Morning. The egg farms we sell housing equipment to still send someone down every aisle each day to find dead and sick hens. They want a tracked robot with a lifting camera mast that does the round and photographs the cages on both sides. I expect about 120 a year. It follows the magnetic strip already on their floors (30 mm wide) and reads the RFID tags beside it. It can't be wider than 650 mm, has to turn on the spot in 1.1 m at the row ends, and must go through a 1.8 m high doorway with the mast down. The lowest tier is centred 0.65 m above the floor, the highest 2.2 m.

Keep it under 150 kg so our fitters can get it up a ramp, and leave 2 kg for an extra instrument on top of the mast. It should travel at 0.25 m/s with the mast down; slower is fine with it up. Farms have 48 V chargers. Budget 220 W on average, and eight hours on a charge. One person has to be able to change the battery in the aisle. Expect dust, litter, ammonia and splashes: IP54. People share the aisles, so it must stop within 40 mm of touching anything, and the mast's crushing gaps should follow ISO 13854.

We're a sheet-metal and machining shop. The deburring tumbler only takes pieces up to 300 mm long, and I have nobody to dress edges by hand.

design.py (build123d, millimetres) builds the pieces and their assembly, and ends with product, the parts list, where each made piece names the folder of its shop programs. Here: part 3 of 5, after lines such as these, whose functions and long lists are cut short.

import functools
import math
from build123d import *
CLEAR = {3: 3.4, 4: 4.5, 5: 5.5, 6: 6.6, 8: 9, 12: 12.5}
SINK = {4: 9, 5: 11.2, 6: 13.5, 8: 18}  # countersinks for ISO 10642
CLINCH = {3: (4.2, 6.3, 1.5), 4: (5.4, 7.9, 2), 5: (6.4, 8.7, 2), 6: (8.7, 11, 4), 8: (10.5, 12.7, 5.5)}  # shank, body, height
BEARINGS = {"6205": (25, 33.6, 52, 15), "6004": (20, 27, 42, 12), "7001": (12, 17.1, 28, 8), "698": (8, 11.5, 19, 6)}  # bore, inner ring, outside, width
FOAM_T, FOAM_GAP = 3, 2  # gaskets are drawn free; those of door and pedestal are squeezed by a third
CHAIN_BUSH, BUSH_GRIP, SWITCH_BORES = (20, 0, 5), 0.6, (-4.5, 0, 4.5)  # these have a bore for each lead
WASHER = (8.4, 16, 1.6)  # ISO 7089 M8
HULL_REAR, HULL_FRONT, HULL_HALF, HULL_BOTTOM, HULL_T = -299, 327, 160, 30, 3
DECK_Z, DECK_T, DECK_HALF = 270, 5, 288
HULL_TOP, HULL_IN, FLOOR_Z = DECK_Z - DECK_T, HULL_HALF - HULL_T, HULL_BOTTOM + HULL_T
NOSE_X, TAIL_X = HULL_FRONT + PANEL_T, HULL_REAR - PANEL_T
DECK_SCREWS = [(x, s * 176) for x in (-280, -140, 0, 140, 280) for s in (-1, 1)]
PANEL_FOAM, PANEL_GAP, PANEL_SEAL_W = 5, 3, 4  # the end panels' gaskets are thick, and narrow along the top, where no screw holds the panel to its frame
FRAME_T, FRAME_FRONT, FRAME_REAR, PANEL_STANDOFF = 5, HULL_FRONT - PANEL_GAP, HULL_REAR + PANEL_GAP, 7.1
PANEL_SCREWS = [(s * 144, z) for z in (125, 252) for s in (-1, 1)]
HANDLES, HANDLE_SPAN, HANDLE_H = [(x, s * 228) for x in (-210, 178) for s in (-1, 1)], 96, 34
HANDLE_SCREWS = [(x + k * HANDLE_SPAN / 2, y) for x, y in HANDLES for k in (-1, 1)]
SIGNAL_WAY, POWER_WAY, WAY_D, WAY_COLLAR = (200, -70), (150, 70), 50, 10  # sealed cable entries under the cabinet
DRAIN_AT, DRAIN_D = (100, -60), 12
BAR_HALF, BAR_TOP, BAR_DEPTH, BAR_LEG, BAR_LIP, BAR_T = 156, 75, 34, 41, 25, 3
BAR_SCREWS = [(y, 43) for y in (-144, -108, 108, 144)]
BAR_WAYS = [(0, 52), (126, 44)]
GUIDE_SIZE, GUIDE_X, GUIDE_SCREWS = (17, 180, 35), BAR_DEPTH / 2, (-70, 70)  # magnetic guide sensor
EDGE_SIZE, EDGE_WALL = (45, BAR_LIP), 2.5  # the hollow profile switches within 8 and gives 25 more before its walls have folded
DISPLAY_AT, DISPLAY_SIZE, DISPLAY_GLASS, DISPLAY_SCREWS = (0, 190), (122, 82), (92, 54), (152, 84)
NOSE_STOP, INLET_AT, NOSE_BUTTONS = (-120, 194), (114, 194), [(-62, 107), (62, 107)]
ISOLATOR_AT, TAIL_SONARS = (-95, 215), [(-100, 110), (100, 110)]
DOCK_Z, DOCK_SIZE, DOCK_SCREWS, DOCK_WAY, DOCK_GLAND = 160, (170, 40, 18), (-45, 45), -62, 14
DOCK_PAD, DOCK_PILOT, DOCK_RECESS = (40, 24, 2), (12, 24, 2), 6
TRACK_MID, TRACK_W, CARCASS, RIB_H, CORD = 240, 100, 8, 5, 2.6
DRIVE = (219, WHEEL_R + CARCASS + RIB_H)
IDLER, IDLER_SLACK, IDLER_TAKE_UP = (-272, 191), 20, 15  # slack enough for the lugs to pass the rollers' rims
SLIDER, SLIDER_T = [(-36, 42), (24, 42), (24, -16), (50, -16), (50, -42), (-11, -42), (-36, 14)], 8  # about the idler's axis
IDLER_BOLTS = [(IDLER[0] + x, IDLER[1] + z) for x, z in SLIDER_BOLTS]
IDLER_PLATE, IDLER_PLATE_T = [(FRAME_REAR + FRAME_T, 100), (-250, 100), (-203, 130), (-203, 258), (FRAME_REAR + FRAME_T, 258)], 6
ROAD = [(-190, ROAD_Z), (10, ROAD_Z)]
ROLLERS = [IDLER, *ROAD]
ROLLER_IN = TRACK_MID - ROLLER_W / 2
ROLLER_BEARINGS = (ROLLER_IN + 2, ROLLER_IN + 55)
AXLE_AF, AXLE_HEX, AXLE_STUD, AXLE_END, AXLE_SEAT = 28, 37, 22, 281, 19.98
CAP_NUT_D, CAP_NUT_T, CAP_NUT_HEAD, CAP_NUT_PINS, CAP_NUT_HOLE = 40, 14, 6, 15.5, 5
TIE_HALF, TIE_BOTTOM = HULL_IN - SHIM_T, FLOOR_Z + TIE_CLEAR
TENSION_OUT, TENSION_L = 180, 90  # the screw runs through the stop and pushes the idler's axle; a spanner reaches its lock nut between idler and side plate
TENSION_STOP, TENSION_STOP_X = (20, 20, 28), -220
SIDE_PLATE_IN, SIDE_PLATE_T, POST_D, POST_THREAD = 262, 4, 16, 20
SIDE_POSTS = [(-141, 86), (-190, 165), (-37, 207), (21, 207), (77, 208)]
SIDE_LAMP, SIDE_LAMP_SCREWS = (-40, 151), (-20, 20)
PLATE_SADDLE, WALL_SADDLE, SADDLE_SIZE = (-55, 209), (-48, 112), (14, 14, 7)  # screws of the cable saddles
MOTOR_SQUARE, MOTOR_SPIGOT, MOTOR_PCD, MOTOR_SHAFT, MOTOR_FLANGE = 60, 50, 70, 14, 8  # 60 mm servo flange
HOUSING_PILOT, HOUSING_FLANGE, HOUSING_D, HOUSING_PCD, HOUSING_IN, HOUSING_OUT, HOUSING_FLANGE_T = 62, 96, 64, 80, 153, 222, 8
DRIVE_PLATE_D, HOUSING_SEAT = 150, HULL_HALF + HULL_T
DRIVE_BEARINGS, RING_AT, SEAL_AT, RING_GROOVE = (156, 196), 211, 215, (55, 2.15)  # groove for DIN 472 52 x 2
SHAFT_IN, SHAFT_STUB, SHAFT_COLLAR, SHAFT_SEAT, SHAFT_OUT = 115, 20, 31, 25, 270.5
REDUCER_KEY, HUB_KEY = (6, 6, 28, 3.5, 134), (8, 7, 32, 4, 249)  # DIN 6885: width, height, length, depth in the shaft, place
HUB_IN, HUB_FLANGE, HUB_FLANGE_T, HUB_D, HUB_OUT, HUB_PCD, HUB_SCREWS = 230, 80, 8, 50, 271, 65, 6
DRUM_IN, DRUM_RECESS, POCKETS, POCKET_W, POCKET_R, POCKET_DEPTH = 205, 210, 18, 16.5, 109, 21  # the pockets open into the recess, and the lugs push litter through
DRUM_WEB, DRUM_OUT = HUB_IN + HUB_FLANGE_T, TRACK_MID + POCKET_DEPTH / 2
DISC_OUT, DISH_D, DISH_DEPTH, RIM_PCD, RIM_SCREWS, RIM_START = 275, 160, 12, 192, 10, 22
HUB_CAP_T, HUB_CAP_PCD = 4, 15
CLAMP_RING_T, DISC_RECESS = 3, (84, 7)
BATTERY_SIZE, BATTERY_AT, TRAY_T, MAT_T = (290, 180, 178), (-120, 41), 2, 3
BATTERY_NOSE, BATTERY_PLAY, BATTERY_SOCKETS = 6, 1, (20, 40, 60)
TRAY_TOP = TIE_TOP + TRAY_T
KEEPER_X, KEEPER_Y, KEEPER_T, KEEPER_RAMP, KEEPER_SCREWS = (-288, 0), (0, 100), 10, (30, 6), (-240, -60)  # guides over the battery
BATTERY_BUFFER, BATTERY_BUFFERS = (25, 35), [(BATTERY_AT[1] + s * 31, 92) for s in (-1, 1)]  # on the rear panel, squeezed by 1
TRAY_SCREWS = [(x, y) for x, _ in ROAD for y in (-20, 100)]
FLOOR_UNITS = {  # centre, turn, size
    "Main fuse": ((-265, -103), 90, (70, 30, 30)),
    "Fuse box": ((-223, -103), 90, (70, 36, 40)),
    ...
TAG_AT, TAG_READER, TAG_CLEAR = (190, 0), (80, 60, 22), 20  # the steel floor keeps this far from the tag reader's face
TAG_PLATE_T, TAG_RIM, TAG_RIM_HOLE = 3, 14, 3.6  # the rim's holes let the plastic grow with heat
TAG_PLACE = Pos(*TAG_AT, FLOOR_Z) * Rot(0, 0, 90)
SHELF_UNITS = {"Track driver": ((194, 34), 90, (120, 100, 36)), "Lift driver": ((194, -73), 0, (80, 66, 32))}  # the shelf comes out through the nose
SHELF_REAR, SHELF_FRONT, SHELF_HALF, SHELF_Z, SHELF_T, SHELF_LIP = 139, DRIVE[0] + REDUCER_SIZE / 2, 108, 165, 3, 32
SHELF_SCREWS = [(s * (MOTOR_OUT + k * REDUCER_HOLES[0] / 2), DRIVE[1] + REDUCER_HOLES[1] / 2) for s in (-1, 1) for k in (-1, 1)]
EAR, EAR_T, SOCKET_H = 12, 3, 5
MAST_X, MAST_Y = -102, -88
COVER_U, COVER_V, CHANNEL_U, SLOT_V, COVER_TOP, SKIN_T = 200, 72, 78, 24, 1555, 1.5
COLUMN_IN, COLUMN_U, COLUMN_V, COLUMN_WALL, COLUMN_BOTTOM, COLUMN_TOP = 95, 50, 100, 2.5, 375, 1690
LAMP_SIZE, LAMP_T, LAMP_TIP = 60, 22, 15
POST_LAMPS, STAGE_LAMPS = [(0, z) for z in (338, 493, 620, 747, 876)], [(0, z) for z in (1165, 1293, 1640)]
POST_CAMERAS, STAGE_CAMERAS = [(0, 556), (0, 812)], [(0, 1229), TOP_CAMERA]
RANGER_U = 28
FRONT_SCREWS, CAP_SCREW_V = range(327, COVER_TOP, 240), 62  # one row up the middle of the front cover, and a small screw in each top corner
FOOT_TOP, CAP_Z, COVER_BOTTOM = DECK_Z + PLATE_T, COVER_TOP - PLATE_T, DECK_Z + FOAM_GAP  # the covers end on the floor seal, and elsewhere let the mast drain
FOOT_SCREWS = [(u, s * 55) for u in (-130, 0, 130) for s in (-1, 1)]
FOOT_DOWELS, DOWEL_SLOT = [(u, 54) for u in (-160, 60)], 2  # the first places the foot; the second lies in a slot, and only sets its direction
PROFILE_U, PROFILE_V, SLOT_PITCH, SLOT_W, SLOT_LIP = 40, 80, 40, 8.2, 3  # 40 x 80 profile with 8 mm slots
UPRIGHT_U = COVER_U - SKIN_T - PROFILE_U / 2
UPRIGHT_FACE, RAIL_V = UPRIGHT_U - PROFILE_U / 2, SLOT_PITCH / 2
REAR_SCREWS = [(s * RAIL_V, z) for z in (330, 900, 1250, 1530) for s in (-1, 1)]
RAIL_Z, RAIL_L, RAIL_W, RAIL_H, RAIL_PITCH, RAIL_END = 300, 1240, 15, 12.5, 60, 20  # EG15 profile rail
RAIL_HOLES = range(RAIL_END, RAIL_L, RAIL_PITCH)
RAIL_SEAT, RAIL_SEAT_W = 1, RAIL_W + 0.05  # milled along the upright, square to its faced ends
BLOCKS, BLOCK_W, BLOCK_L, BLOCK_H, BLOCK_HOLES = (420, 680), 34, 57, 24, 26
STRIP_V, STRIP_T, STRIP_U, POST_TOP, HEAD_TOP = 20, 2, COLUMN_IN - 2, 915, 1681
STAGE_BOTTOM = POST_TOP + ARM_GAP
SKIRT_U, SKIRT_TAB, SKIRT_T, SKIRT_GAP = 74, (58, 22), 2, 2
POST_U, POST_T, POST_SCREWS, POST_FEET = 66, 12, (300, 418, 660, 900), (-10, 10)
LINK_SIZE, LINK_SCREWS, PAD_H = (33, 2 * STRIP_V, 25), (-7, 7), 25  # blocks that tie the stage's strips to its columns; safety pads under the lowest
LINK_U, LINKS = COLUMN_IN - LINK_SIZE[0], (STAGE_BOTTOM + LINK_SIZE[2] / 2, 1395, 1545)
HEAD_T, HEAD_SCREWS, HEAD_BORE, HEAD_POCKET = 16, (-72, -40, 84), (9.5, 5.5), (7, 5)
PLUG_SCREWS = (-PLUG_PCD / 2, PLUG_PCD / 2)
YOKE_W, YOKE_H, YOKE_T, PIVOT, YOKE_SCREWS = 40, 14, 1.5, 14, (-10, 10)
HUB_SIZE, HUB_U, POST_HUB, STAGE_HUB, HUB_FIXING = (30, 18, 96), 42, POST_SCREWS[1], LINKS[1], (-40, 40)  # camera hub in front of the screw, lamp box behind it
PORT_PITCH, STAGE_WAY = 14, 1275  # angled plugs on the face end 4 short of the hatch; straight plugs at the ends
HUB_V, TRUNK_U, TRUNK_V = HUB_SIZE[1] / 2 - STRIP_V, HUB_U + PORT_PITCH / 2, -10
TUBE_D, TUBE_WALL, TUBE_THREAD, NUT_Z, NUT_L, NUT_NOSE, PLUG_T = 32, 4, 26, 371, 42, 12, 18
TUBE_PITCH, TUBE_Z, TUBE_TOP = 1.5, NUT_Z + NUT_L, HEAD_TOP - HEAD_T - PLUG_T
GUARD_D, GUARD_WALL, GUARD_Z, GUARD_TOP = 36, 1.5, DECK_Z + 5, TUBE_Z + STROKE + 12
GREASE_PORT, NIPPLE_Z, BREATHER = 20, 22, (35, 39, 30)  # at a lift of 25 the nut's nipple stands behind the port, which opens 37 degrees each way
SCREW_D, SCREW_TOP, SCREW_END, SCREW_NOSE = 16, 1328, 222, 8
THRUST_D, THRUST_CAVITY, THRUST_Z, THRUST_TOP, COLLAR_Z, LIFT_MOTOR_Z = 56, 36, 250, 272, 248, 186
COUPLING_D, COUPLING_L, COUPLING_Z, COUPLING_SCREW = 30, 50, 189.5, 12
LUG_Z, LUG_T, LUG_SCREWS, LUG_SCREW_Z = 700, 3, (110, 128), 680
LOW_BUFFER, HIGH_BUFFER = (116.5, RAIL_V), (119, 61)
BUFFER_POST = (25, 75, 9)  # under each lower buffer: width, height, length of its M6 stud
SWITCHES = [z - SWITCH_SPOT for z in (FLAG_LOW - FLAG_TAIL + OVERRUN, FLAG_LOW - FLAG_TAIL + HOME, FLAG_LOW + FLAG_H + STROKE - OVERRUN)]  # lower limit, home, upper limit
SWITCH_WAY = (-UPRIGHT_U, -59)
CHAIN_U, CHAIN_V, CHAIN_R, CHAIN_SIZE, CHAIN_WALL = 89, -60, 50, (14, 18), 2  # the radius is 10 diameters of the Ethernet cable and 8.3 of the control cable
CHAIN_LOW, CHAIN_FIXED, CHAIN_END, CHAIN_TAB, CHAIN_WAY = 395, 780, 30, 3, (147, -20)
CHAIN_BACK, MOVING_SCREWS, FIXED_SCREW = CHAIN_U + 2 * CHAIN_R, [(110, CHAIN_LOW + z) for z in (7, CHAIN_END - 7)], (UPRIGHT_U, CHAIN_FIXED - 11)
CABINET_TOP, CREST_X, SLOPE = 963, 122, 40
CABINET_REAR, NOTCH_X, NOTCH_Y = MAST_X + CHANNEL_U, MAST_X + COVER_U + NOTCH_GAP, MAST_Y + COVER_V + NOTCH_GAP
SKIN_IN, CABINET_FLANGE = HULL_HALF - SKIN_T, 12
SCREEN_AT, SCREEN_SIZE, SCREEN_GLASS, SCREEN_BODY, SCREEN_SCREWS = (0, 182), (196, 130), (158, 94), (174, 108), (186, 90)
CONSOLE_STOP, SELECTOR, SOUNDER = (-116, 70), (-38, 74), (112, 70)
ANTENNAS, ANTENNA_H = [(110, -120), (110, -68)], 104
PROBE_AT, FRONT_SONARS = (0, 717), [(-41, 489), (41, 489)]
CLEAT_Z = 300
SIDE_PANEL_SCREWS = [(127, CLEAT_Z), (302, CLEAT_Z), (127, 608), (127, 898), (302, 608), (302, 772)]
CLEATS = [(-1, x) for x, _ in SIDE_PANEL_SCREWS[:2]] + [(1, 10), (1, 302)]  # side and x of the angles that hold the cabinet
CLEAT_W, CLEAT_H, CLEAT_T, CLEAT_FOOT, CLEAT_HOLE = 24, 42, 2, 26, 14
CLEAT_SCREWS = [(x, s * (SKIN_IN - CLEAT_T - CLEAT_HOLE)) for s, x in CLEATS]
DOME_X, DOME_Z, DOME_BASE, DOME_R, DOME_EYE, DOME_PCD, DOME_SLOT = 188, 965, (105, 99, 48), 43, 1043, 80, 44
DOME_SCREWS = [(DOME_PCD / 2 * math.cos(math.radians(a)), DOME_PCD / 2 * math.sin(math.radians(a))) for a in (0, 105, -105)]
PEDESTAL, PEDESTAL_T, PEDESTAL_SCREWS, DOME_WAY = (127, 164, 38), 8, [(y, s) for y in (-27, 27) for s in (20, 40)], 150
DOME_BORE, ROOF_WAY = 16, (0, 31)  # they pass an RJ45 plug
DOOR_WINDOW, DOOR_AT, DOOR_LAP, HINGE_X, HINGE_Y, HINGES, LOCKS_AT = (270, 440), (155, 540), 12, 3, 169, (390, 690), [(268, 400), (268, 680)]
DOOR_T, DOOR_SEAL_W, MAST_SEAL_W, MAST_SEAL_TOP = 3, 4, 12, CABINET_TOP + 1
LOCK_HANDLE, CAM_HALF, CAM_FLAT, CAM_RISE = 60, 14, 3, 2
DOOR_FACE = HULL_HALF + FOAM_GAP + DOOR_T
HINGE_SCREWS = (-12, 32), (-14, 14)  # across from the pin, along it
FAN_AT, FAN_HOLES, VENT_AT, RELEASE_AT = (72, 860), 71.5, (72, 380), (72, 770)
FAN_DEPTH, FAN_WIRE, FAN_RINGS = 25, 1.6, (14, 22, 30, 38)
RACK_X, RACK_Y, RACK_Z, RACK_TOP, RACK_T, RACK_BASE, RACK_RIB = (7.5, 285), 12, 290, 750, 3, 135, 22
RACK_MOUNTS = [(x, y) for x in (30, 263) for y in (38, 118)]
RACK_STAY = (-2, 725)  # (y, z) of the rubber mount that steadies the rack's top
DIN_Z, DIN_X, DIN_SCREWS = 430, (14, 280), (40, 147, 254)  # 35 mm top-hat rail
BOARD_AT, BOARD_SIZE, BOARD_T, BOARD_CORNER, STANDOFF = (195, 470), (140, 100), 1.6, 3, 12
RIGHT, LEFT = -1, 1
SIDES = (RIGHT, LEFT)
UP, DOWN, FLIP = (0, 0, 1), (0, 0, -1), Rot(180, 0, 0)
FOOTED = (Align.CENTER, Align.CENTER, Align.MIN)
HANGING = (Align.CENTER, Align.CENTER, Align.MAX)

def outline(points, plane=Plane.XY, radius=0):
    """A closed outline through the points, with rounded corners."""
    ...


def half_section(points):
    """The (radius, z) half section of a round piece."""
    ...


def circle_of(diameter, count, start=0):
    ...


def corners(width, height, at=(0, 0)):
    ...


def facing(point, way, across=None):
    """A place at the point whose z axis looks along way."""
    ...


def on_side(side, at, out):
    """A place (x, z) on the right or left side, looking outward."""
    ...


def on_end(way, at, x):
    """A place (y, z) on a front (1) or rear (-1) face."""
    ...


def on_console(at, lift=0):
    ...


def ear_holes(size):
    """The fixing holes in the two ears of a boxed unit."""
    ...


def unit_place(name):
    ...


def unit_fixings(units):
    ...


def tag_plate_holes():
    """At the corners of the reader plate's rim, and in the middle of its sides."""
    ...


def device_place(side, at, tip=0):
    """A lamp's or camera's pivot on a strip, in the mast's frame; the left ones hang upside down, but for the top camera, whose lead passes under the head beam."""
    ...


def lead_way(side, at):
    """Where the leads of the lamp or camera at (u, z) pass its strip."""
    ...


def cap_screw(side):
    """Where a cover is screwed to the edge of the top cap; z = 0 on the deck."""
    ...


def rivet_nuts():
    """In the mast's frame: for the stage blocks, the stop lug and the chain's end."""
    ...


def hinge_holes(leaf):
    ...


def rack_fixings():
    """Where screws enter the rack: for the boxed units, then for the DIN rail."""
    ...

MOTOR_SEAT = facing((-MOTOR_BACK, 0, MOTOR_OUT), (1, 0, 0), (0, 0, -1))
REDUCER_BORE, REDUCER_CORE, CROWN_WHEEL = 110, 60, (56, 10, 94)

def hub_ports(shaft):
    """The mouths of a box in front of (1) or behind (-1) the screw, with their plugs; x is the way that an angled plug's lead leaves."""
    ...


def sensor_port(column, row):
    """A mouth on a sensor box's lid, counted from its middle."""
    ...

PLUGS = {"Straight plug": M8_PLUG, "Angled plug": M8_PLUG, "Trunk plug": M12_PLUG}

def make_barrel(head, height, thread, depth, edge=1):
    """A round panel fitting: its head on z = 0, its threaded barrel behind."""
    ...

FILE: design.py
def make_charging_inlet():
    with BuildPart() as inlet:
        with BuildSketch():
            RectangleRounded(46, 50, 8)
        extrude(amount=5)
        add(make_barrel(40, 16, 22, 30, 3))
        with Locations((0, 21, 5)):  # hinge of the cap
            Box(22, 8, 9, align=FOOTED)
    return inlet.part


def make_isolator():
    with BuildPart() as isolator:
        Box(54, 46, 40, align=HANGING)
        Cylinder(11, 14, align=FOOTED)
        Box(19, 6, 30, align=FOOTED)
    return isolator.part


def make_nut(d, af, height):
    with BuildPart() as nut:
        with BuildSketch():
            RegularPolygon(af / 2, 6, major_radius=False)
        extrude(amount=height)
        Hole(d / 2)
    return nut.part


def make_climate_sensor():
    with BuildPart() as sensor:
        Box(70, 50, 32, align=HANGING)
        Cylinder(11, 10, align=FOOTED)
    return sensor.part


def make_probe_cap():
    with BuildPart() as cap:
        Cylinder(16, 16, align=FOOTED)
        fillet(cap.edges().group_by(Axis.Z)[-1], 3)
        Hole(11, 12)
    return cap.part


def make_antenna():
    with BuildPart() as antenna:
        revolve(half_section([(0, -9), (3, -9), (3, 0), (6, 0), (6, 24), (5, 30), (4.5, ANTENNA_H - 2), (3, ANTENNA_H), (0, ANTENNA_H)]), Axis.Z)
    return antenna.part


def make_touchscreen():
    with BuildPart() as screen:
        with BuildSketch():
            RectangleRounded(*SCREEN_SIZE, 4)
        extrude(amount=6)
        chamfer(screen.edges().group_by(Axis.Z)[-1], 1)
        with BuildSketch():
            RectangleRounded(*SCREEN_BODY, 3)
        extrude(amount=-30)
        with Locations((0, 0, 6)):
            Box(*SCREEN_GLASS, 4, mode=Mode.SUBTRACT)
        with Locations(*corners(*SCREEN_SCREWS)):
            Hole(1.5, 4.5)
    return screen.part


def make_display():
    """z = 0 on the back of the nose panel."""
    with BuildPart() as display:
        Box(DISPLAY_SCREWS[0] + 10, DISPLAY_SCREWS[1] + 10, 5, align=HANGING)
        with BuildSketch(Plane.XY.offset(-20)):
            RectangleRounded(*DISPLAY_SIZE, 3)
        extrude(amount=26)
        with Locations((0, 0, 6)):
            Box(*DISPLAY_GLASS, 4, mode=Mode.SUBTRACT)
        with Locations(*corners(*DISPLAY_SCREWS)):
            Hole(2)
    return display.part


def make_slab(length, width, height):
    with BuildPart() as slab:
        Box(length, width, height, align=FOOTED)
    return slab.part


def make_unit(size, fins=0, screw=4):
    """A boxed electrical unit on a base plate with two ears."""
    with BuildPart() as unit:
        Box(*size, align=FOOTED)
        chamfer(unit.edges().group_by(Axis.Z)[-1], 1.5)
        Box(size[0] + 2 * EAR, size[1], EAR_T, align=FOOTED)
        with Locations(*ear_holes(size)):
            Hole(CLEAR[screw] / 2)
        if fins:
            Box(size[0] - 20, size[1], 5, align=FOOTED, mode=Mode.SUBTRACT)
            with Locations((0, 0, size[2])):
                with GridLocations(size[0] / (fins + 1), 0, fins, 1):
                    Box(5, size[1], 16, mode=Mode.SUBTRACT)
    return unit.part


def make_battery():
    length, width, height = BATTERY_SIZE
    with BuildPart() as battery:
        with BuildSketch(Plane.YZ):
            RectangleRounded(width, height, 8, align=(Align.CENTER, Align.MIN))
        extrude(amount=length / 2, both=True)
        chamfer(battery.edges().group_by(Axis.X)[-1], BATTERY_NOSE)
        with Locations((-length / 2, -25 - BATTERY_AT[1], 82)):
            Box(*BATTERY_SOCKETS, align=(Align.MAX, Align.CENTER, Align.CENTER))
        with Locations((-length / 2, 0, 142)):  # handle by which it is drawn out, over a hollow for the fingers
            Box(24, 130, 16, align=(Align.MAX, Align.CENTER, Align.CENTER))
            Box(28, 100, 50, mode=Mode.SUBTRACT)
        with Locations((0, 9, height)):  # sunk carrying handle
            Box(110, 70, 36, align=HANGING, mode=Mode.SUBTRACT)
            Box(110, 18, 10, align=HANGING)
    return battery.part


def make_din_rail():
    """EN 60715 top hat, 35 x 7.5."""
    side = [(12.5, 1), (12.5, 7.5), (17.5, 7.5), (17.5, 6.5), (13.5, 6.5), (13.5, 0)]
    with BuildPart() as rail:
        extrude(outline(side + [(-y, z) for y, z in side[::-1]], Plane.YZ.offset(DIN_X[0])), DIN_X[1] - DIN_X[0])
        with Locations(*[(x, 0) for x in DIN_SCREWS]):
            Hole(CLEAR[4] / 2)
    return rail.part

def make_din_unit(size):
    """z = 0 on the rail's back; its foot hooks round the rail's lips."""
    with BuildPart() as unit:
        with Locations((0, 0, 3)):
            Box(*size, align=FOOTED)
        chamfer(unit.edges().filter_by(Axis.X).group_by(Axis.Z)[-1], 8)
        Box(size[0], 33.8, 7.5, align=FOOTED, mode=Mode.SUBTRACT)
        with Locations((0, 0, 7)):
            Box(size[0], 35, 1, mode=Mode.SUBTRACT)
    return unit.part


def make_fan():
    with BuildPart() as fan:
        with BuildSketch():
            RectangleRounded(80, 80, 4)
            Circle(38, mode=Mode.SUBTRACT)
            Circle(16)
            with PolarLocations(27, 4, 45):
                Rectangle(26, 4)
        extrude(amount=FAN_DEPTH)
        with Locations(*corners(FAN_HOLES, FAN_HOLES)):
            Hole(2)
    return fan.part


def make_fan_guard():
    """On the fan's inner face, for when the door is open."""
    with BuildPart() as guard:
        with BuildSketch():
            for r in FAN_RINGS[::-1]:
                Circle(r + FAN_WIRE / 2)
                Circle(r - FAN_WIRE / 2, mode=Mode.SUBTRACT)
            for turn in (45, -45):
                Rectangle(FAN_HOLES * math.sqrt(2), 2 * FAN_WIRE, rotation=turn)
            with Locations(*corners(FAN_HOLES, FAN_HOLES)):
                Circle(CLEAR[4] / 2 + FAN_WIRE)
        extrude(amount=FAN_WIRE)
        with Locations(*corners(FAN_HOLES, FAN_HOLES)):
            Hole(CLEAR[4] / 2)
    return guard.part


def make_fan_filter():
    with BuildPart() as guard:
        with BuildSketch():
            RectangleRounded(84, 84, 5)
        extrude(amount=8)
        with BuildSketch():  # louvres that shed water; the filter mat behind them is left out
            with GridLocations(0, 9, 1, 7):
                Rectangle(60, 6)
        extrude(amount=12, dir=(0, -1, 1), mode=Mode.SUBTRACT)
        with Locations(*corners(FAN_HOLES, FAN_HOLES)):
            Hole(CLEAR[4] / 2)
    return guard.part


def make_guide_sensor():
    with BuildPart() as sensor:
        Box(*GUIDE_SIZE, align=HANGING)
        with Locations(*[(0, y) for y in GUIDE_SCREWS]):
            Hole(2, 8)
    return sensor.part


def make_contact_edge():
    depth, height = EDGE_SIZE
    with BuildPart() as edge:
        Box(depth, 2 * BAR_HALF, height, align=(Align.MIN, Align.CENTER, Align.MAX))
        fillet(edge.edges().filter_by(Axis.Y).group_by(Axis.X)[-1], 6)
        with Locations((depth / 2, 0, -height / 2)):
            Box(depth - 2 * EDGE_WALL, 2 * BAR_HALF, height - 2 * EDGE_WALL, mode=Mode.SUBTRACT)
    return edge.part


def make_dock_block():
    """Its two contacts and the pilot between them lie sunk in pockets."""
    with BuildPart() as block:
        Box(*DOCK_SIZE, align=FOOTED)
        for y, pad in ((0, DOCK_PILOT), *[(y, DOCK_PAD) for y in DOCK_SCREWS]):
            with Locations((y, 0, DOCK_SIZE[2])):
                Box(*pad[:2], DOCK_RECESS, align=HANGING, mode=Mode.SUBTRACT)
        with Locations((-DOCK_WAY, 0)):  # cable gland
            Cylinder(DOCK_GLAND / 2, 10, align=HANGING)
        with Locations(*[(y, 0) for y in DOCK_SCREWS]):
            Hole(2, 9)
    return block.part


def make_handle():
    with BuildPart() as handle:
        with BuildSketch(Plane.YZ):
            with Locations((0, HANDLE_H - 5.5)):
                Ellipse(8, 5)
        extrude(amount=HANDLE_SPAN / 2, both=True)
        with Locations(*[(s * HANDLE_SPAN / 2, 0) for s in SIDES]):
            Box(20, 22, HANDLE_H, align=FOOTED)
        fillet(handle.edges().filter_by(Axis.X).group_by(Axis.Z)[-1], 9)
        with Locations(*[(s * HANDLE_SPAN / 2, 0) for s in SIDES]):
            Hole(3, 12)
    return handle.part


def make_grommet(hole, bore, wall):
    r = hole / 2
    with BuildPart() as grommet:
        revolve(half_section([(bore / 2, -wall - 2), (r + 0.5, -wall - 2), (r + 1, -wall), (r, -wall), (r, 0), (r + 4, 0), (r + 4, 2.5), (bore / 2, 2.5)]), Axis.Z)
    return grommet.part


def make_drain_valve():
    """A duckbill: its lips let water out and nothing in."""
    with BuildPart() as valve:
        add(make_grommet(DRAIN_D, 6, HULL_T))
        extrude(outline([(-4, -HULL_T - 2), (-1, -14), (1, -14), (4, -HULL_T - 2)], Plane.XZ), 4, both=True)
    return valve.part


def make_saddle():
    with BuildPart() as saddle:
        Box(*SADDLE_SIZE, align=FOOTED)
        with Locations((5, 0, SADDLE_SIZE[2] / 2)):  # for a cable tie
            Box(1.5, SADDLE_SIZE[1], 4, mode=Mode.SUBTRACT)
        Hole(3)
    return saddle.part


def make_dome_base():
    low, high, height = DOME_BASE
    with BuildPart() as base:
        Cone(low / 2, high / 2, height, align=FOOTED)
        fillet(base.edges().group_by(Axis.Z)[-1], 3)
        with Locations((0, 0, height)):
            Hole(20.05, 15.1)
        with Locations(*DOME_SCREWS):
            Hole(2, 9)
    return base.part


def make_dome_turret():
    """About the eye's centre."""
    skirt = DOME_EYE - DOME_Z - DOME_BASE[2] - 0.1
    with BuildPart() as turret:
        with BuildSketch(Plane.XZ):
            with BuildLine():
                Polyline((0, DOME_R), (0, -skirt - 14.9), (20, -skirt - 14.9), (20, -skirt), (DOME_R + 2, -skirt), (DOME_R, 0))
                RadiusArc((DOME_R, 0), (0, DOME_R), -DOME_R)
            make_face()
        revolve(axis=Axis.Z)
        with BuildSketch(Plane.XZ):
            Circle(27.3)
            with Locations((0, 1 - skirt)):
                Rectangle(100, 100, align=(Align.CENTER, Align.MIN))
        extrude(amount=DOME_SLOT / 2 + 0.1, both=True, mode=Mode.SUBTRACT)
        with Locations(Rot(90, 0, 0)):
            Hole(5.05, DOME_SLOT / 2 + 6)
    return turret.part


def make_dome_eye():
    with BuildPart() as eye:
        with BuildSketch(Plane.XZ):
            Circle(27)
            Polygon((0, 0), (60, -32), (60, 60), (-60, 60), (-60, 50), align=None)
        extrude(amount=DOME_SLOT / 2, both=True)
        Sphere(DOME_R - 0.5, mode=Mode.INTERSECT)
        Cylinder(5, DOME_SLOT + 10, rotation=(90, 0, 0))
        with Locations(facing((DOME_R, 0, 0), (1, 0, 0))):
            Hole(12, 5)
    return eye.part


def make_hinge_leaf(moving):
    """About its pin, which stands along z; the moving leaf lies toward +x."""
    drop, hole = HINGE_Y - (DOOR_FACE if moving else HULL_HALF), HINGE_SCREWS[0][moving]
    with BuildPart() as leaf:
        Box(abs(hole) + 9, drop, 50, align=(Align.MIN if moving else Align.MAX, Align.MAX, Align.CENTER))
        if moving:
            with Locations((0, 0, -19), (0, 0, 19)):
                Box(9, 10, 14.2, mode=Mode.SUBTRACT)
            Cylinder(4, 23.8)
            Hole(2.03)
        else:
            Box(9, 9, 24, mode=Mode.SUBTRACT)
            with Locations((0, 0, -18.5), (0, 0, 18.5)):
                Cylinder(4, 13)
            Cylinder(2, 50)
        with Locations(*[on_side(LEFT, (hole, z), 0) for z in HINGE_SCREWS[1]]):
            CounterSinkHole(CLEAR[4] / 2, SINK[4] / 2, counter_sink_angle=90)
    return leaf.part


def make_lock_body():
    with BuildPart() as body:
        add(make_barrel(26, 4, 18, 11))
        Hole(6.05)
    return body.part


def make_lock_barrel():
    with BuildPart() as barrel:
        revolve(half_section([(0, -11.1), (6, -11.1), (6, 4.1), (10, 4.1), (10, 8), (0, 8)]), Axis.Z)
        with Locations((0, 0, 8)):
            Box(LOCK_HANDLE, 8, 16, align=FOOTED)
        Box(8, 8, 13.9, align=HANGING)
        with Locations((0, 0, -13.9)):
            Hole(2, 8)
    return barrel.part


def make_lock_cam():
    catch = SKIN_IN - DOOR_FACE
    with BuildPart() as cam:
        extrude(outline([(-10, -14.1), (30, -14.1), (30, catch), (21, catch), (16, -11.1), (-10, -11.1)], Plane.XZ), CAM_HALF, both=True)
        for s in SIDES:  # ramps that draw the door onto its gasket
            extrude(outline([(s * CAM_FLAT, catch), (s * CAM_HALF, catch - CAM_RISE), (s * CAM_HALF, catch)], Plane.YZ), 30, both=True, mode=Mode.SUBTRACT)
        Box(8, 8, 40, mode=Mode.SUBTRACT)
    return cam.part


def make_clinch_nut(d):
    shank, body, height = CLINCH[d]
    with BuildPart() as nut:
        Cylinder(body / 2, height, align=FOOTED)
        Cylinder(shank / 2, 0.9, align=HANGING)
        Hole(d / 2)
    return nut.part


def make_bush(hole, bore, length, lip=1.5, collar=1.5):
    """Slit to each bore, and so laid round a lead that has its plug on; the slit closes in the hole and isn't drawn"""
    r, flange = (hole + BUSH_GRIP) / 2, hole / 2 + lip
    with BuildPart() as bush:
        revolve(half_section([(bore / 2, -length), (hole / 2 - 0.5, -length), (r, 1 - length), (r, 0), (flange, 0), (flange, collar), (bore / 2, collar)]), Axis.Z)
    return bush.part


def make_cable_entry():
    """Seals the deck round the cables, and its collar stands above any water on the cabinet's floor."""
    return make_bush(WAY_D, 0, DECK_T + 2, 4, WAY_COLLAR)


def make_insert(outside, length):
    """An M4 thread insert, flush with z = 0."""
    with BuildPart() as insert:
        Cylinder(outside / 2, length, align=HANGING)
        Hole(2)
    return insert.part


def make_pin(d, length):
    with BuildPart() as pin:
        Cylinder(d / 2, length, align=FOOTED)
        chamfer(pin.edges().filter_by(GeomType.CIRCLE), d / 10)
    return pin.part


def make_bolt(d, length):
    across, height = {8: (13, 5.3)}[d]
    with BuildPart() as bolt:
        with BuildSketch():
            RegularPolygon(across / 2, 6, major_radius=False)
        extrude(amount=height)
        Cylinder(d / 2, length, align=HANGING)
    return bolt.part


@functools.cache
def make_screw(name):
    """A screw by its ISO name; z = 0 under the head, or on top of a countersunk or headless one."""
    kind, size = name.split(" M")
    d, length = (int(v) for v in size.split("x"))
    r = d / 2
    if kind == "ISO4762":
        rim = {3: 5.5, 4: 7, 5: 8.5, 6: 10, 8: 13}[d] / 2
        top, key, head = d, {3: 2.5, 4: 3, 5: 4, 6: 5, 8: 6}[d], [(r, 0), (rim, 0), (rim, 0.9 * d), (rim - 0.1 * d, d), (0, d)]
    elif kind == "ISO7380":
        rim = {3: 5.7, 4: 7.6, 5: 9.5, 6: 10.5, 8: 14}[d] / 2
        top, key, head = 0.55 * d, {3: 2, 4: 2.5, 5: 3, 6: 4, 8: 5}[d], [(r, 0), (rim, 0), (rim, 0.08 * d), (0.8 * rim, 0.35 * d), (0.42 * rim, 0.55 * d), (0, 0.55 * d)]
    elif kind == "ISO4017":
        return make_bolt(d, length)
    elif kind == "ISO10642":
        top, key, head = 0, {3: 2, 4: 2.5, 5: 3, 6: 4, 8: 5}[d], [(r, -0.62 * d), (1.12 * d, 0), (0, 0)]
    else:
        top, key, head = 0, d / 2, [(r, 0), (0, 0)]
    with BuildPart() as screw:
        revolve(half_section([(0, -length), (r - 0.1 * d, -length), (r, 0.1 * d - length), *head]), Axis.Z)
        with BuildSketch(Plane.XY.offset(top)):
            RegularPolygon(key / 2, 6, major_radius=False)
        extrude(amount=-0.4 * d, mode=Mode.SUBTRACT)
    return screw.part


# ======== Where every copy stands: AT[name] lists the places of name-1, name-2 and so on
MAST = Pos(MAST_X, MAST_Y)
MAST_ENDS = [MAST, MAST * Rot(0, 0, 180)]
BARS = [Pos(NOSE_X, 0, BAR_TOP), Pos(TAIL_X, 0, BAR_TOP) * Rot(0, 0, 180)]
AXLES = [on_side(s, DRIVE, 0) for s in SIDES]
STUBS = [on_side(s, at, 0) for s in SIDES for at in ROLLERS]
ROAD_STUBS = [on_side(s, at, 0) for s in SIDES for at in ROAD]
TENSIONERS = [(s * TENSION_OUT, IDLER[1]) for s in SIDES]
SADDLES = [on_side(s, at, out) * FLIP for s in SIDES for at, out in ((WALL_SADDLE, HULL_IN), (PLATE_SADDLE, SIDE_PLATE_IN))]
CLEAT_PLACES = [Pos(x, s * (SKIN_IN - CLEAT_T), DECK_Z) * Rot(0, 0, 90 - 90 * s) for s, x in CLEATS]
HUBS = (POST_HUB, STAGE_HUB)
LIFT_MOTOR = MAST * Pos(0, 0, LIFT_MOTOR_Z)
DOME = Pos(DOME_X, 0, DOME_Z)
DIN = on_side(LEFT, (0, DIN_Z), RACK_Y + RACK_T)
BOARD = on_side(RIGHT, BOARD_AT, STANDOFF - RACK_Y - RACK_T)
LOCKS = [on_side(LEFT, at, DOOR_FACE) for at in LOCKS_AT]
TRAY = Pos(*BATTERY_AT, TRAY_TOP)
FRAME_BACKS = [(1, FRAME_FRONT - FRAME_T), (-1, FRAME_REAR + FRAME_T)]
REAR_END = MAST_ENDS[1]
STRIP_FACE = STRIP_V + STRIP_T
# side, place, tip of each lamp and camera: the post's first, then the stage's
LAMPS = [(s, at, LAMP_TIP * (at == POST_LAMPS[0])) for group in (POST_LAMPS, STAGE_LAMPS) for s in SIDES for at in group]
CAMERAS = [(s, at, 0) for group in (POST_CAMERAS, STAGE_CAMERAS) for s in SIDES for at in group]
DEVICES = LAMPS + CAMERAS
# The ports in use: of the hub (1) and the lamp box (-1) on post and stage, and of the two sensor boxes.
CAMERA_PORTS = dict(zip([(s, at) for s, at, _ in CAMERAS], ("top inner", "top outer", "up inner", "up outer", "bottom inner", "top outer", "down inner", "up inner")))
LAMP_PORTS = {RIGHT: "top outer", LEFT: "up outer"}
MAST_PORTS = ([(1, HUBS[at[1] > POST_TOP], port) for (_, at), port in CAMERA_PORTS.items()] + [(-1, hub, port) for hub in HUBS for port in LAMP_PORTS.values()]
              + [(shaft, POST_HUB, "bottom outer") for shaft in SIDES] + [(1, STAGE_HUB, port) for port in ("top inner", "across")]
              + [(-1, STAGE_HUB, port) for port in ("top inner", "up inner", "down inner", "bottom inner", "bottom outer")])
HULL_PORTS = {  # box, column, row, and for an angled plug its turn
    "front guide": ("Front", 0, -1), "display": ("Front", 1, -1), "tag reader": ("Front", 0, 1), "board": ("Front", -1, 1), "bus out": ("Front", 2, 1, 90),
    "rear guide": ("Rear", -2, 1), "left sonar": ("Rear", -1, 1), "right sonar": ("Rear", 0, 1), "battery": ("Rear", 1, 1), "left lamp": ("Rear", 2, 1),
    "charge relay": ("Rear", -2, -1), "right lamp": ("Rear", -1, -1), "bus in": ("Rear", 2, -1, 0),
}


def mast_port(shaft, hub, port):
    """The place of a port, and its plug."""
    mouth, plug = hub_ports(shaft)[port]
    return MAST * Pos(shaft * HUB_U, HUB_V, hub) * mouth, plug


def hull_port(name):
    box, column, row, *turn = HULL_PORTS[name]
    return unit_place(box + " sensor box") * sensor_port(column, row) * Rot(0, 0, sum(turn)), "Angled plug" if turn else "Straight plug"


def upright_plate(y):
    """A flat piece drawn in (x, z), with its first face at y and its thickness toward the right."""
    return on_side(RIGHT, (0, 0), -y)


def along(frames, *heights):
    return [frame * Pos(0, 0, z) for frame in frames for z in heights]


def spread(frames, points, z, turn=Location()):
    return [frame * Pos(x, y, z) * turn for frame in frames for x, y in points]


def on_upright(end, face, at, out=0):
    """A place (v, z) on the upright's inner (-1) or outer (1) face; x runs up."""
    return end * facing((UPRIGHT_U + face * (PROFILE_U / 2 + out), *at), (face, 0, 0), UP)


def beside_upright(side, z, out=0):
    """A place on the right or left face of the rear upright; x runs up."""
    return MAST * facing((-UPRIGHT_U, side * (PROFILE_V / 2 + out), z), (0, side, 0), UP)


def on_strip(side, z, out=STRIP_V, t=STRIP_T):
    """A flat piece drawn in (u, z) from that height, lying outside v = out."""
    return MAST * Pos(0, 0, z) * upright_plate(out + t if side == LEFT else -out)


def key_place(key, d):
    return facing((d / 2 - key[3], 0, key[4]), (1, 0, 0), UP)


WORLD = [Location()]
AT = {
    # hull
    "Hull tub": WORLD,
    "Front frame": [on_end(1, (0, 0), FRAME_FRONT - FRAME_T)],
    "Rear frame": [on_end(1, (0, 0), FRAME_REAR)],
    "Idler plate": [upright_plate(IDLER_PLATE_T - HULL_IN), upright_plate(HULL_IN)],
    "Drive plate": along(AXLES, HULL_HALF),
    "Tension stop": [on_side(s, (TENSION_STOP_X, IDLER[1]), HULL_HALF) for s in SIDES],
    "Drain valve": spread(WORLD, [DRAIN_AT], FLOOR_Z),
    "Panel standoff": [on_end(way, at, x) for way, x in FRAME_BACKS for at in PANEL_SCREWS + BAR_SCREWS],
    "Nose gasket": [on_end(1, (0, 0), FRAME_FRONT)],
    "Rear gasket": [on_end(1, (0, 0), FRAME_REAR - PANEL_FOAM)],
    "Deck nut": spread(WORLD, DECK_SCREWS, HULL_TOP - HULL_T, FLIP),
    "Deck": along(WORLD, HULL_TOP),
    "Deck screw": spread(WORLD, DECK_SCREWS, DECK_Z),
    "Foot nut": spread([MAST], FOOT_SCREWS, HULL_TOP, FLIP),
    "Mount nut": spread(WORLD, CLEAT_SCREWS + RACK_MOUNTS, HULL_TOP, FLIP),
    "Handle": spread(WORLD, HANDLES, DECK_Z),
    "Handle screw": spread(WORLD, HANDLE_SCREWS, HULL_TOP, FLIP),
    "Signal entry": spread(WORLD, [SIGNAL_WAY], DECK_Z),
    "Power entry": spread(WORLD, [POWER_WAY], DECK_Z),
    "Nose panel": [on_end(1, (0, 0), HULL_FRONT)],
    "Rear panel": [on_end(1, (0, 0), TAIL_X)],
    "Panel screw": [on_end(way, at, x) for way, x in ((1, NOSE_X), (-1, TAIL_X)) for at in PANEL_SCREWS],
    "Crossbar": BARS,
    "Crossbar screw": [bar * on_end(1, (y, z - BAR_TOP), BAR_T) for bar in BARS for y, z in BAR_SCREWS],
    "Hull bush": [on_end(-way, (way * y, z), x) for way, x in FRAME_BACKS for y, z in BAR_WAYS],
    "Wall grommet": [on_side(s, SIDE_LAMP, HULL_HALF) for s in SIDES],
    "Trunk bush": spread([MAST], [(s * TRUNK_U, TRUNK_V) for s in SIDES], FOOT_TOP),
    "Switch bush": spread([MAST], [SWITCH_WAY], DECK_Z),
    "Chain bush": spread([REAR_END], [CHAIN_WAY], FOOT_TOP),
    "Column bush": [end * on_end(-1, (0, STAGE_WAY), COLUMN_IN) for end in MAST_ENDS],
    **{name: [place for place, plug in [*map(hull_port, HULL_PORTS), *[mast_port(*port) for port in MAST_PORTS]] if plug == name] for name in PLUGS},
    "Guide sensor": spread(BARS, [(GUIDE_X, 0)], -BAR_T),
    "Guide sensor screw": spread(BARS, [(GUIDE_X, y) for y in GUIDE_SCREWS], 0),
    "Contact edge": spread(BARS, [(BAR_DEPTH, 0)], 0),
    "Status display": [on_end(1, DISPLAY_AT, HULL_FRONT)],
    "Display glass": [on_end(1, DISPLAY_AT, HULL_FRONT + 4)],
    "Display screw": [on_end(1, at, NOSE_X) for at in corners(*DISPLAY_SCREWS, DISPLAY_AT)],
    "Stop button": [on_end(1, NOSE_STOP, NOSE_X), on_console(CONSOLE_STOP)],
    "Lit button": [on_end(1, at, NOSE_X) for at in NOSE_BUTTONS],
    "Charging inlet": [on_end(1, INLET_AT, NOSE_X)],
    "Isolator": [on_end(-1, ISOLATOR_AT, HULL_REAR)],
    "Button nut": [*[on_end(-1, at, HULL_FRONT) for at in (NOSE_STOP, INLET_AT, *NOSE_BUTTONS)], on_end(-1, ISOLATOR_AT, TAIL_X), *[on_console(at, -SKIN_T) * FLIP for at in (CONSOLE_STOP, SELECTOR, SOUNDER)],
                   on_end(1, RELEASE_AT, CABINET_REAR + SKIN_T)],
    "Sonar": [*[on_end(-1, at, TAIL_X) for at in TAIL_SONARS], *[on_end(1, at, NOSE_X) for at in FRONT_SONARS]],
    "Barrel nut": [*[on_end(1, at, HULL_REAR) for at in TAIL_SONARS], *[on_end(-1, at, NOSE_X - SKIN_T) for at in FRONT_SONARS], *spread(LOCKS, [(0, 0)], -DOOR_T, FLIP)],
    "Dock block": [on_end(-1, (0, DOCK_Z), TAIL_X)],
    "Dock contact": [on_end(-1, (y, DOCK_Z), TAIL_X - DOCK_SIZE[2] + DOCK_RECESS) for y in DOCK_SCREWS],
    "Dock pilot": [on_end(-1, (0, DOCK_Z), TAIL_X - DOCK_SIZE[2] + DOCK_RECESS)],
    "Dock screw": [on_end(1, (y, DOCK_Z), HULL_REAR) for y in DOCK_SCREWS],
    **{name: [unit_place(name)] for name in (*FLOOR_UNITS, *SHELF_UNITS)},
    "Reader plate": [TAG_PLACE],
    "Tag reader": along([TAG_PLACE], TAG_PLATE_T),
    "Reader screw": spread([TAG_PLACE], ear_holes(TAG_READER), 0, FLIP),
    "Reader nut": spread([TAG_PLACE], ear_holes(TAG_READER), TAG_PLATE_T + EAR_T),
    "Floor screw": along(unit_fixings(FLOOR_UNITS), EAR_T) + spread([TAG_PLACE], tag_plate_holes(), TAG_PLATE_T),
    "Driver shelf": WORLD,
    "Shelf nut": spread(unit_fixings(SHELF_UNITS), [(0, 0)], -SHELF_T, FLIP),
    "Driver screw": along(unit_fixings(SHELF_UNITS), EAR_T),
    "Shelf screw": [on_end(1, at, SHELF_FRONT + SHELF_T) for at in SHELF_SCREWS],
    "Cable saddle": SADDLES,
    "Saddle screw": [saddle * Pos(0, 0, -t) * FLIP for saddle, t in zip(SADDLES, 2 * (HULL_T, SIDE_PLATE_T))],
    "Battery tray": along([TRAY], -TRAY_T),
    "Tray screw": spread(WORLD, TRAY_SCREWS, TRAY_TOP),
    "Battery mat": [TRAY],
    "Battery": along([TRAY], MAT_T),
    "Battery guide": [upright_plate(y + KEEPER_T / 2) for y in KEEPER_Y],
    "Battery guide screw": [Pos(x, y, DECK_Z) for y in KEEPER_Y for x in KEEPER_SCREWS],
    "Battery buffer": [on_end(1, at, HULL_REAR) for at in BATTERY_BUFFERS],
    "Buffer screw": [on_end(-1, at, TAIL_X) for at in BATTERY_BUFFERS],
    # running gear
    "Tie bar": [Pos(x, 0, z) for x, z in ROAD],
    "Tie shim": [Pos(x, 0, z) * upright_plate(y) for x, z in ROAD for y in (-TIE_HALF, HULL_IN)],
    "Slider": [on_side(RIGHT, IDLER, out) for out in (HULL_HALF, -HULL_HALF - SLIDER_T)],
    "Idler axle": [on_side(s, IDLER, HULL_HALF) * Rot(0, 0, 90) for s in SIDES],
    "Slider washer": [on_side(s, at, HULL_HALF + SLIDER_T) for s in SIDES for at in IDLER_BOLTS],
    "Slider bolt": [on_side(s, at, HULL_HALF + SLIDER_T + WASHER[2]) for s in SIDES for at in IDLER_BOLTS],
    "Tension screw": [on_end(1, at, IDLER[0] + AXLE_AF / 2 + TENSION_L) for at in TENSIONERS],
    "Tension nut": [on_end(-1, at, TENSION_STOP_X) for at in TENSIONERS],
    "Stub axle": along(ROAD_STUBS, HULL_HALF),
    "Roller": along(STUBS, ROLLER_IN),
    "Roller bearing inner": along(STUBS, *ROLLER_BEARINGS),
    "Roller bearing outer": along(STUBS, *ROLLER_BEARINGS),
    "Roller sleeve": along(STUBS, ROLLER_BEARINGS[0] + BEARINGS["6004"][3]),
    "Cap nut": along(STUBS, AXLE_END - CAP_NUT_T),
    "Track": [upright_plate(s * TRACK_MID) for s in SIDES],
    "Side post": [on_side(s, at, HULL_HALF) for s in SIDES for at in SIDE_POSTS],
    "Inner post screw": [on_side(s, at, HULL_IN) * FLIP for s in SIDES for at in SIDE_POSTS],
    "Side plate": [upright_plate(-SIDE_PLATE_IN), upright_plate(SIDE_PLATE_IN + SIDE_PLATE_T)],
    "Side plate screw": [on_side(s, at, SIDE_PLATE_IN + SIDE_PLATE_T) for s in SIDES for at in SIDE_POSTS],
    "Side lamp": [on_side(s, SIDE_LAMP, SIDE_PLATE_IN + SIDE_PLATE_T) for s in SIDES],
    "Side lamp screw": spread([on_side(s, SIDE_LAMP, SIDE_PLATE_IN) for s in SIDES], [(x, 0) for x in SIDE_LAMP_SCREWS], 0, FLIP),
    # track drives
    "Reducer": AXLES,
    "Reducer output": along(AXLES, REDUCER_BORE),
    "Reducer input": [a * MOTOR_SEAT for a in AXLES],
    "Track motor": [a * MOTOR_SEAT for a in AXLES],
    "Track motor shaft": [a * MOTOR_SEAT for a in AXLES],
    "Motor screw": spread([a * MOTOR_SEAT for a in AXLES] + [LIFT_MOTOR], circle_of(MOTOR_PCD, 4, 45), -MOTOR_FLANGE, FLIP),
    "Bearing housing": along(AXLES, HOUSING_IN),
    "Housing screw": spread(AXLES, circle_of(HOUSING_PCD, 4, 45), HOUSING_SEAT + HOUSING_FLANGE_T),
    "Drive shaft": along(AXLES, SHAFT_IN),
    "Drive bearing inner": along(AXLES, *DRIVE_BEARINGS),
    "Drive bearing outer": along(AXLES, *DRIVE_BEARINGS),
    "Circlip": along(AXLES, RING_AT),
    "Seal sleeve": along(AXLES, RING_AT),
    "Shaft seal": along(AXLES, SEAL_AT),
    "Reducer key": [a * key_place(REDUCER_KEY, SHAFT_STUB) for a in AXLES],
    "Hub key": [a * key_place(HUB_KEY, SHAFT_SEAT) for a in AXLES],
    "Wheel hub": along(AXLES, HUB_IN),
    "Sprocket drum": along(AXLES, DRUM_IN),
    "Clamp ring": along(AXLES, DRUM_OUT),
    "Hub screw": spread(AXLES, circle_of(HUB_PCD, HUB_SCREWS, 30), DRUM_OUT + CLAMP_RING_T),
    "Wheel disc": along(AXLES, DRUM_OUT),
    "Rim screw": spread(AXLES, circle_of(RIM_PCD, RIM_SCREWS, RIM_START), DISC_OUT),
    "Hub cap": along(AXLES, HUB_OUT),
    "Hub cap screw": spread(AXLES, circle_of(HUB_CAP_PCD, 4, 45), HUB_OUT + HUB_CAP_T),
    # fixed mast
    "Mast foot": along([MAST], DECK_Z),
    "Foot screw": spread([MAST], FOOT_SCREWS, FOOT_TOP),
    "Foot dowel": spread([MAST], FOOT_DOWELS, HULL_TOP),
    "Upright": spread(MAST_ENDS, [(UPRIGHT_U, 0)], FOOT_TOP),
    "Upright screw": spread([MAST], corners(2 * UPRIGHT_U, SLOT_PITCH), DECK_Z, FLIP) + spread([MAST], corners(2 * UPRIGHT_U, SLOT_PITCH), COVER_TOP),
    "Slot bar": [on_upright(end, -1, (RAIL_V, RAIL_Z), -SLOT_LIP) for end in MAST_ENDS],
    "Rail": [on_upright(end, -1, (RAIL_V, RAIL_Z), -RAIL_SEAT) for end in MAST_ENDS],
    "Rail screw": [on_upright(end, -1, (RAIL_V, RAIL_Z + z), RAIL_H - 5.3 - RAIL_SEAT) for end in MAST_ENDS for z in RAIL_HOLES],
    "Slot nut": [on_upright(REAR_END, 1, at, -SLOT_LIP) for at in REAR_SCREWS] + [beside_upright(RIGHT, z, -SLOT_LIP) for z in SWITCHES] + [beside_upright(LEFT, FIXED_SCREW[1], -SLOT_LIP)],
    "Cover nut": [on_upright(MAST, 1, (0, z)) for z in FRONT_SCREWS],
    "Lift switch": [beside_upright(RIGHT, z) for z in SWITCHES],
    "Switch screw": [beside_upright(RIGHT, z, 5) for z in SWITCHES],
    "Fixed chain end": [REAR_END * Pos(CHAIN_BACK, CHAIN_V, CHAIN_FIXED)],

    "Fixed chain screw": [beside_upright(LEFT, FIXED_SCREW[1], CHAIN_TAB)],
    "Buffer post": spread(MAST_ENDS, [LOW_BUFFER], FOOT_TOP),
    "Low buffer": spread(MAST_ENDS, [LOW_BUFFER], FOOT_TOP + BUFFER_POST[1]),
    "Top cap": along(MAST_ENDS, CAP_Z),
    "High buffer": spread(MAST_ENDS, [HIGH_BUFFER], CAP_Z, FLIP),
    "Mast cover": along([MAST], DECK_Z),
    "Cover wing": along([MAST], DECK_Z),
    "Right rear cover": along(MAST_ENDS[1:], DECK_Z),
    "Left rear cover": along(MAST_ENDS[1:], DECK_Z),
    "Cover screw": [on_upright(MAST, 1, (0, z), SKIN_T) for z in FRONT_SCREWS] + [on_upright(REAR_END, 1, at, SKIN_T) for at in REAR_SCREWS],
    "Top cap screw": [end * cap_screw(s) for end in along(MAST_ENDS, DECK_Z) for s in SIDES],
    "Floor seal": along([MAST], DECK_Z),
    "Post bar": spread(MAST_ENDS, [(POST_U, 0)], FOOT_TOP),
    "Post bar screw": spread(MAST_ENDS, [(POST_U, v) for v in POST_FEET], DECK_Z, FLIP),
    "Right post strip": [on_strip(RIGHT, FOOT_TOP)],
    "Left post strip": [on_strip(LEFT, FOOT_TOP)],
    "Hatch": [on_strip(LEFT, hub, STRIP_FACE) for hub in HUBS],
    "Post strip screw": [MAST * on_side(s, (k * POST_U, z), STRIP_FACE + STRIP_T * ((s, z) == (LEFT, POST_HUB))) for s in SIDES for k in SIDES for z in POST_SCREWS],
    **{name: [MAST * Pos(k * HUB_U, HUB_V, hub) for hub in HUBS] for name, k in (("Mast hub", 1), ("Lamp box", -1))},
    "Mast hub screw": [MAST * on_side(RIGHT, (k * HUB_U, hub + z), STRIP_FACE) for hub in HUBS for k in SIDES for z in HUB_FIXING],
    "Mast lamp": [MAST * device_place(*lamp) for lamp in LAMPS],
    "Cage camera": [MAST * device_place(*camera) for camera in CAMERAS],
    "Yoke": [MAST * on_side(s, at, STRIP_FACE) for s, at, _ in DEVICES],
    "Yoke nut": spread([MAST * on_side(s, at, STRIP_FACE) for s, at, _ in DEVICES], [(u, 0) for u in YOKE_SCREWS], YOKE_T),
    "Lead bush": [MAST * on_side(s, lead_way(s, at), STRIP_FACE) for s, at, _ in DEVICES],
    "Pivot screw": [MAST * device_place(s, at) * facing((k * (YOKE_W / 2 + YOKE_T), 0, 0), (k, 0, 0)) for s, at, _ in DEVICES for k in SIDES],
    "Yoke screw": spread([MAST * on_side(s, at, STRIP_V) for s, at, _ in DEVICES], [(u, 0) for u in YOKE_SCREWS], 0, FLIP),
    # lift drive
    "Ball screw": [MAST],
    "Ball nut": along([MAST], NUT_Z),
    "Thrust housing": [LIFT_MOTOR],
    "Thrust housing screw": spread([MAST], circle_of(MOTOR_PCD, 4, 45), FOOT_TOP),
    "Thrust bearing inner": along([MAST], THRUST_TOP - 8, THRUST_TOP - 16),
    "Thrust bearing outer": along([MAST], THRUST_TOP - 8, THRUST_TOP - 16),
    "Screw collar": along([MAST], COLLAR_Z),
    "Screw locknut": [MAST * Pos(0, 0, COLLAR_Z) * FLIP],
    "Lift coupling": along([MAST], COUPLING_Z),
    "Coupling screw": [MAST * on_end(-1, (0, COUPLING_Z + COUPLING_SCREW), -COUPLING_D / 2)],
    "Lift motor": [LIFT_MOTOR],
    "Lift motor shaft": [LIFT_MOTOR],
    "Guide bearing inner": along([MAST], SCREW_TOP),
    "Guide bearing outer": along([MAST], SCREW_TOP),
    "Guide ring": [MAST * Pos(0, 0, SCREW_TOP + 8) * FLIP],
    "Guide screw": along([MAST], SCREW_TOP + 6.8),
    "Guide washer": along([MAST], SCREW_TOP + 6),
    "Thrust tube": along([MAST], TUBE_Z),
    "Tube plug": along([MAST], TUBE_TOP),
    "Screw guard": along([MAST], GUARD_Z),
    "Wiper": along([MAST], GUARD_TOP),
    "Guard cap": along([MAST], GUARD_TOP),
    "Breather": along([MAST], POST_HUB - BREATHER[2] / 2),
    # moving stage
    "Column": spread(MAST_ENDS, [(COLUMN_IN + COLUMN_U / 2, 0)], COLUMN_BOTTOM),
    "Column cap": spread(MAST_ENDS, [(COLUMN_IN + COLUMN_U / 2, 0)], COLUMN_TOP),
    "Rivet nut": [end * place for end in MAST_ENDS for place in rivet_nuts()],
    "Guide block": [on_upright(end, -1, (RAIL_V, z), -RAIL_SEAT) for end in MAST_ENDS for z in BLOCKS],
    "Block seat": [on_upright(end, -1, (RAIL_V, z), BLOCK_H - RAIL_SEAT) for end in MAST_ENDS for z in BLOCKS],
    "Block screw": [end * on_end(-1, at, COLUMN_IN) for end in MAST_ENDS for z in BLOCKS for at in corners(BLOCK_HOLES, BLOCK_HOLES, (RAIL_V, z))],
    "Stop lug": spread(MAST_ENDS, [(0, COLUMN_V / 2)], LUG_Z),
    "Lug screw": [end * on_side(LEFT, (u, LUG_SCREW_Z), COLUMN_V / 2 + LUG_T) for end in MAST_ENDS for u in LUG_SCREWS],
    "Column edge": spread(MAST_ENDS, [(COLUMN_IN, 0)], COLUMN_BOTTOM),
    "Moving chain end": [REAR_END * Pos(CHAIN_U, CHAIN_V, CHAIN_LOW)],
    "Moving chain screw": [REAR_END * on_side(RIGHT, at, COLUMN_V / 2 + CHAIN_TAB) for at in MOVING_SCREWS],
    "Stage block": [end * Pos(LINK_U, 0, z) for end in MAST_ENDS for z in LINKS],
    "Stage block screw": [end * on_end(-1, (0, z + k), LINK_U) for end in MAST_ENDS for z in LINKS for k in LINK_SCREWS],
    "Safety pad": spread(MAST_ENDS, [(LINK_U + LINK_SIZE[0] / 2, 0)], STAGE_BOTTOM, FLIP),
    "Right stage strip": [on_strip(RIGHT, STAGE_BOTTOM)],
    "Left stage strip": [on_strip(LEFT, STAGE_BOTTOM)],
    "Stage strip screw": [MAST * on_side(s, (k * POST_U, z), STRIP_FACE + STRIP_T * ((s, z) == (LEFT, STAGE_HUB))) for s in SIDES for k in SIDES for z in LINKS],
    "Finger skirt": [on_strip(s, STAGE_BOTTOM, STRIP_FACE, SKIRT_T) for s in SIDES],
    "Head beam": along([MAST], HEAD_TOP),
    "Head screw": [MAST * on_side(s, (u, HEAD_TOP - HEAD_T / 2), STRIP_FACE) for s in SIDES for u in HEAD_SCREWS],
    "Plug screw": spread([MAST], [(u, 0) for u in PLUG_SCREWS], HEAD_TOP - HEAD_BORE[1]),
    "Ranging sensor": spread([MAST], [(RANGER_U, 0)], HEAD_TOP),
    # cabinet
    "Hood": WORLD,
    "Cabinet back": WORLD,
    "Right side": [upright_plate(-SKIN_IN)],
    "Left side": [upright_plate(HULL_HALF)],
    "Cleat": CLEAT_PLACES,
    "Cleat nut": [cleat * on_side(RIGHT, (0, CLEAT_Z - DECK_Z), 0) for cleat in CLEAT_PLACES],
    "Cleat screw": spread(WORLD, CLEAT_SCREWS, DECK_Z + CLEAT_T),
    "Cabinet screw": [on_side(s, (x, CLEAT_Z), HULL_HALF) for s, x in CLEATS if s == LEFT],
    "Cabinet nut": [on_side(RIGHT, at, SKIN_IN) * FLIP for at in SIDE_PANEL_SCREWS[2:]] + [on_side(LEFT, at, y) * FLIP for leaf, y in enumerate((SKIN_IN, DOOR_FACE - DOOR_T)) for at in hinge_holes(leaf)],
    "Side panel": [upright_plate(-HULL_HALF)],
    "Side panel screw": [on_side(RIGHT, at, HULL_HALF + SKIN_T) for at in SIDE_PANEL_SCREWS],
    "Front mast seal": [on_end(1, (0, 0), MAST_X + COVER_U)],
    "Side mast seal": [upright_plate(MAST_Y + COVER_V + FOAM_T)],
    "Door gasket": [upright_plate(HULL_HALF + FOAM_T)],
    "Service door": [upright_plate(DOOR_FACE)],
    "Fixed leaf": [Pos(HINGE_X, HINGE_Y, z) for z in HINGES],
    "Door leaf": [Pos(HINGE_X, HINGE_Y, z) for z in HINGES],
    "Hinge screw": [on_side(LEFT, at, HINGE_Y) for at in hinge_holes(0)],
    "Door screw": [on_side(LEFT, at, HINGE_Y) for at in hinge_holes(1)],
    "Lock body": LOCKS,
    "Lock barrel": LOCKS,
    "Lock cam": LOCKS,
    "Lock screw": spread(LOCKS, [(0, 0)], -14.9, FLIP),
    "Lock washer": along(LOCKS, -14.9),
    "Touchscreen": [on_console(SCREEN_AT)],
    "Screen glass": [on_console(SCREEN_AT, 4)],
    "Screen screw": [on_console(at, -SKIN_T) * FLIP for at in corners(*SCREEN_SCREWS, SCREEN_AT)],
    "Mode selector": [on_console(SELECTOR)],
    "Release switch": [on_end(-1, RELEASE_AT, CABINET_REAR)],
    "Sounder": [on_console(SOUNDER)],
    "Climate sensor": [on_end(1, PROBE_AT, NOSE_X - SKIN_T)],
    "Probe cap": [on_end(1, PROBE_AT, NOSE_X)],
    "Antenna": spread(WORLD, ANTENNAS, CABINET_TOP),
    "Antenna nut": spread(WORLD, ANTENNAS, CABINET_TOP - SKIN_T, FLIP),
    "Fan": [on_end(1, FAN_AT, CABINET_REAR + SKIN_T)],
    "Fan guard": [on_end(1, FAN_AT, CABINET_REAR + SKIN_T + FAN_DEPTH)],
    "Fan guard screw": [on_end(1, at, CABINET_REAR + SKIN_T + FAN_DEPTH + FAN_WIRE) for at in corners(FAN_HOLES, FAN_HOLES, FAN_AT)],
    "Fan filter": [on_end(-1, at, CABINET_REAR) for at in (FAN_AT, VENT_AT)],
    "Vent nut": [on_end(1, at, CABINET_REAR + SKIN_T) for at in corners(FAN_HOLES, FAN_HOLES, VENT_AT)],
    "Vent screw": [on_end(-1, at, CABINET_REAR - 8) for at in corners(FAN_HOLES, FAN_HOLES, VENT_AT)],
    "Fan screw": [on_end(-1, at, CABINET_REAR - 8) for at in corners(FAN_HOLES, FAN_HOLES, FAN_AT)],
    "Pedestal gasket": [on_console((0, 0))],
    "Roof bush": [on_console(ROOF_WAY, -SKIN_T) * FLIP],
    "Dome pedestal": [DOME],
    "Pedestal insert": [on_console(at) * FLIP for at in PEDESTAL_SCREWS],
    "Pedestal screw": [on_console(at, -SKIN_T) * FLIP for at in PEDESTAL_SCREWS],
    "Dome base": [DOME],
    "Dome turret": [Pos(DOME_X, 0, DOME_EYE)],
    "Dome eye": [Pos(DOME_X, 0, DOME_EYE)],
    "Dome screw": spread([DOME], DOME_SCREWS, -PEDESTAL_T, FLIP),
    # electronics rack
    "Rubber mount": spread(WORLD, RACK_MOUNTS, DECK_Z),
    "Rack": WORLD,
    "Rack nut": [place * Pos(0, 0, -RACK_T) * FLIP for place in rack_fixings()],
    "Rack screw": spread(WORLD, RACK_MOUNTS, RACK_Z + RACK_T),
    "Rack stay": [on_end(1, RACK_STAY, CABINET_REAR + SKIN_T)],
    "Stay nut": [on_end(1, RACK_STAY, RACK_X[0] + RACK_T)],
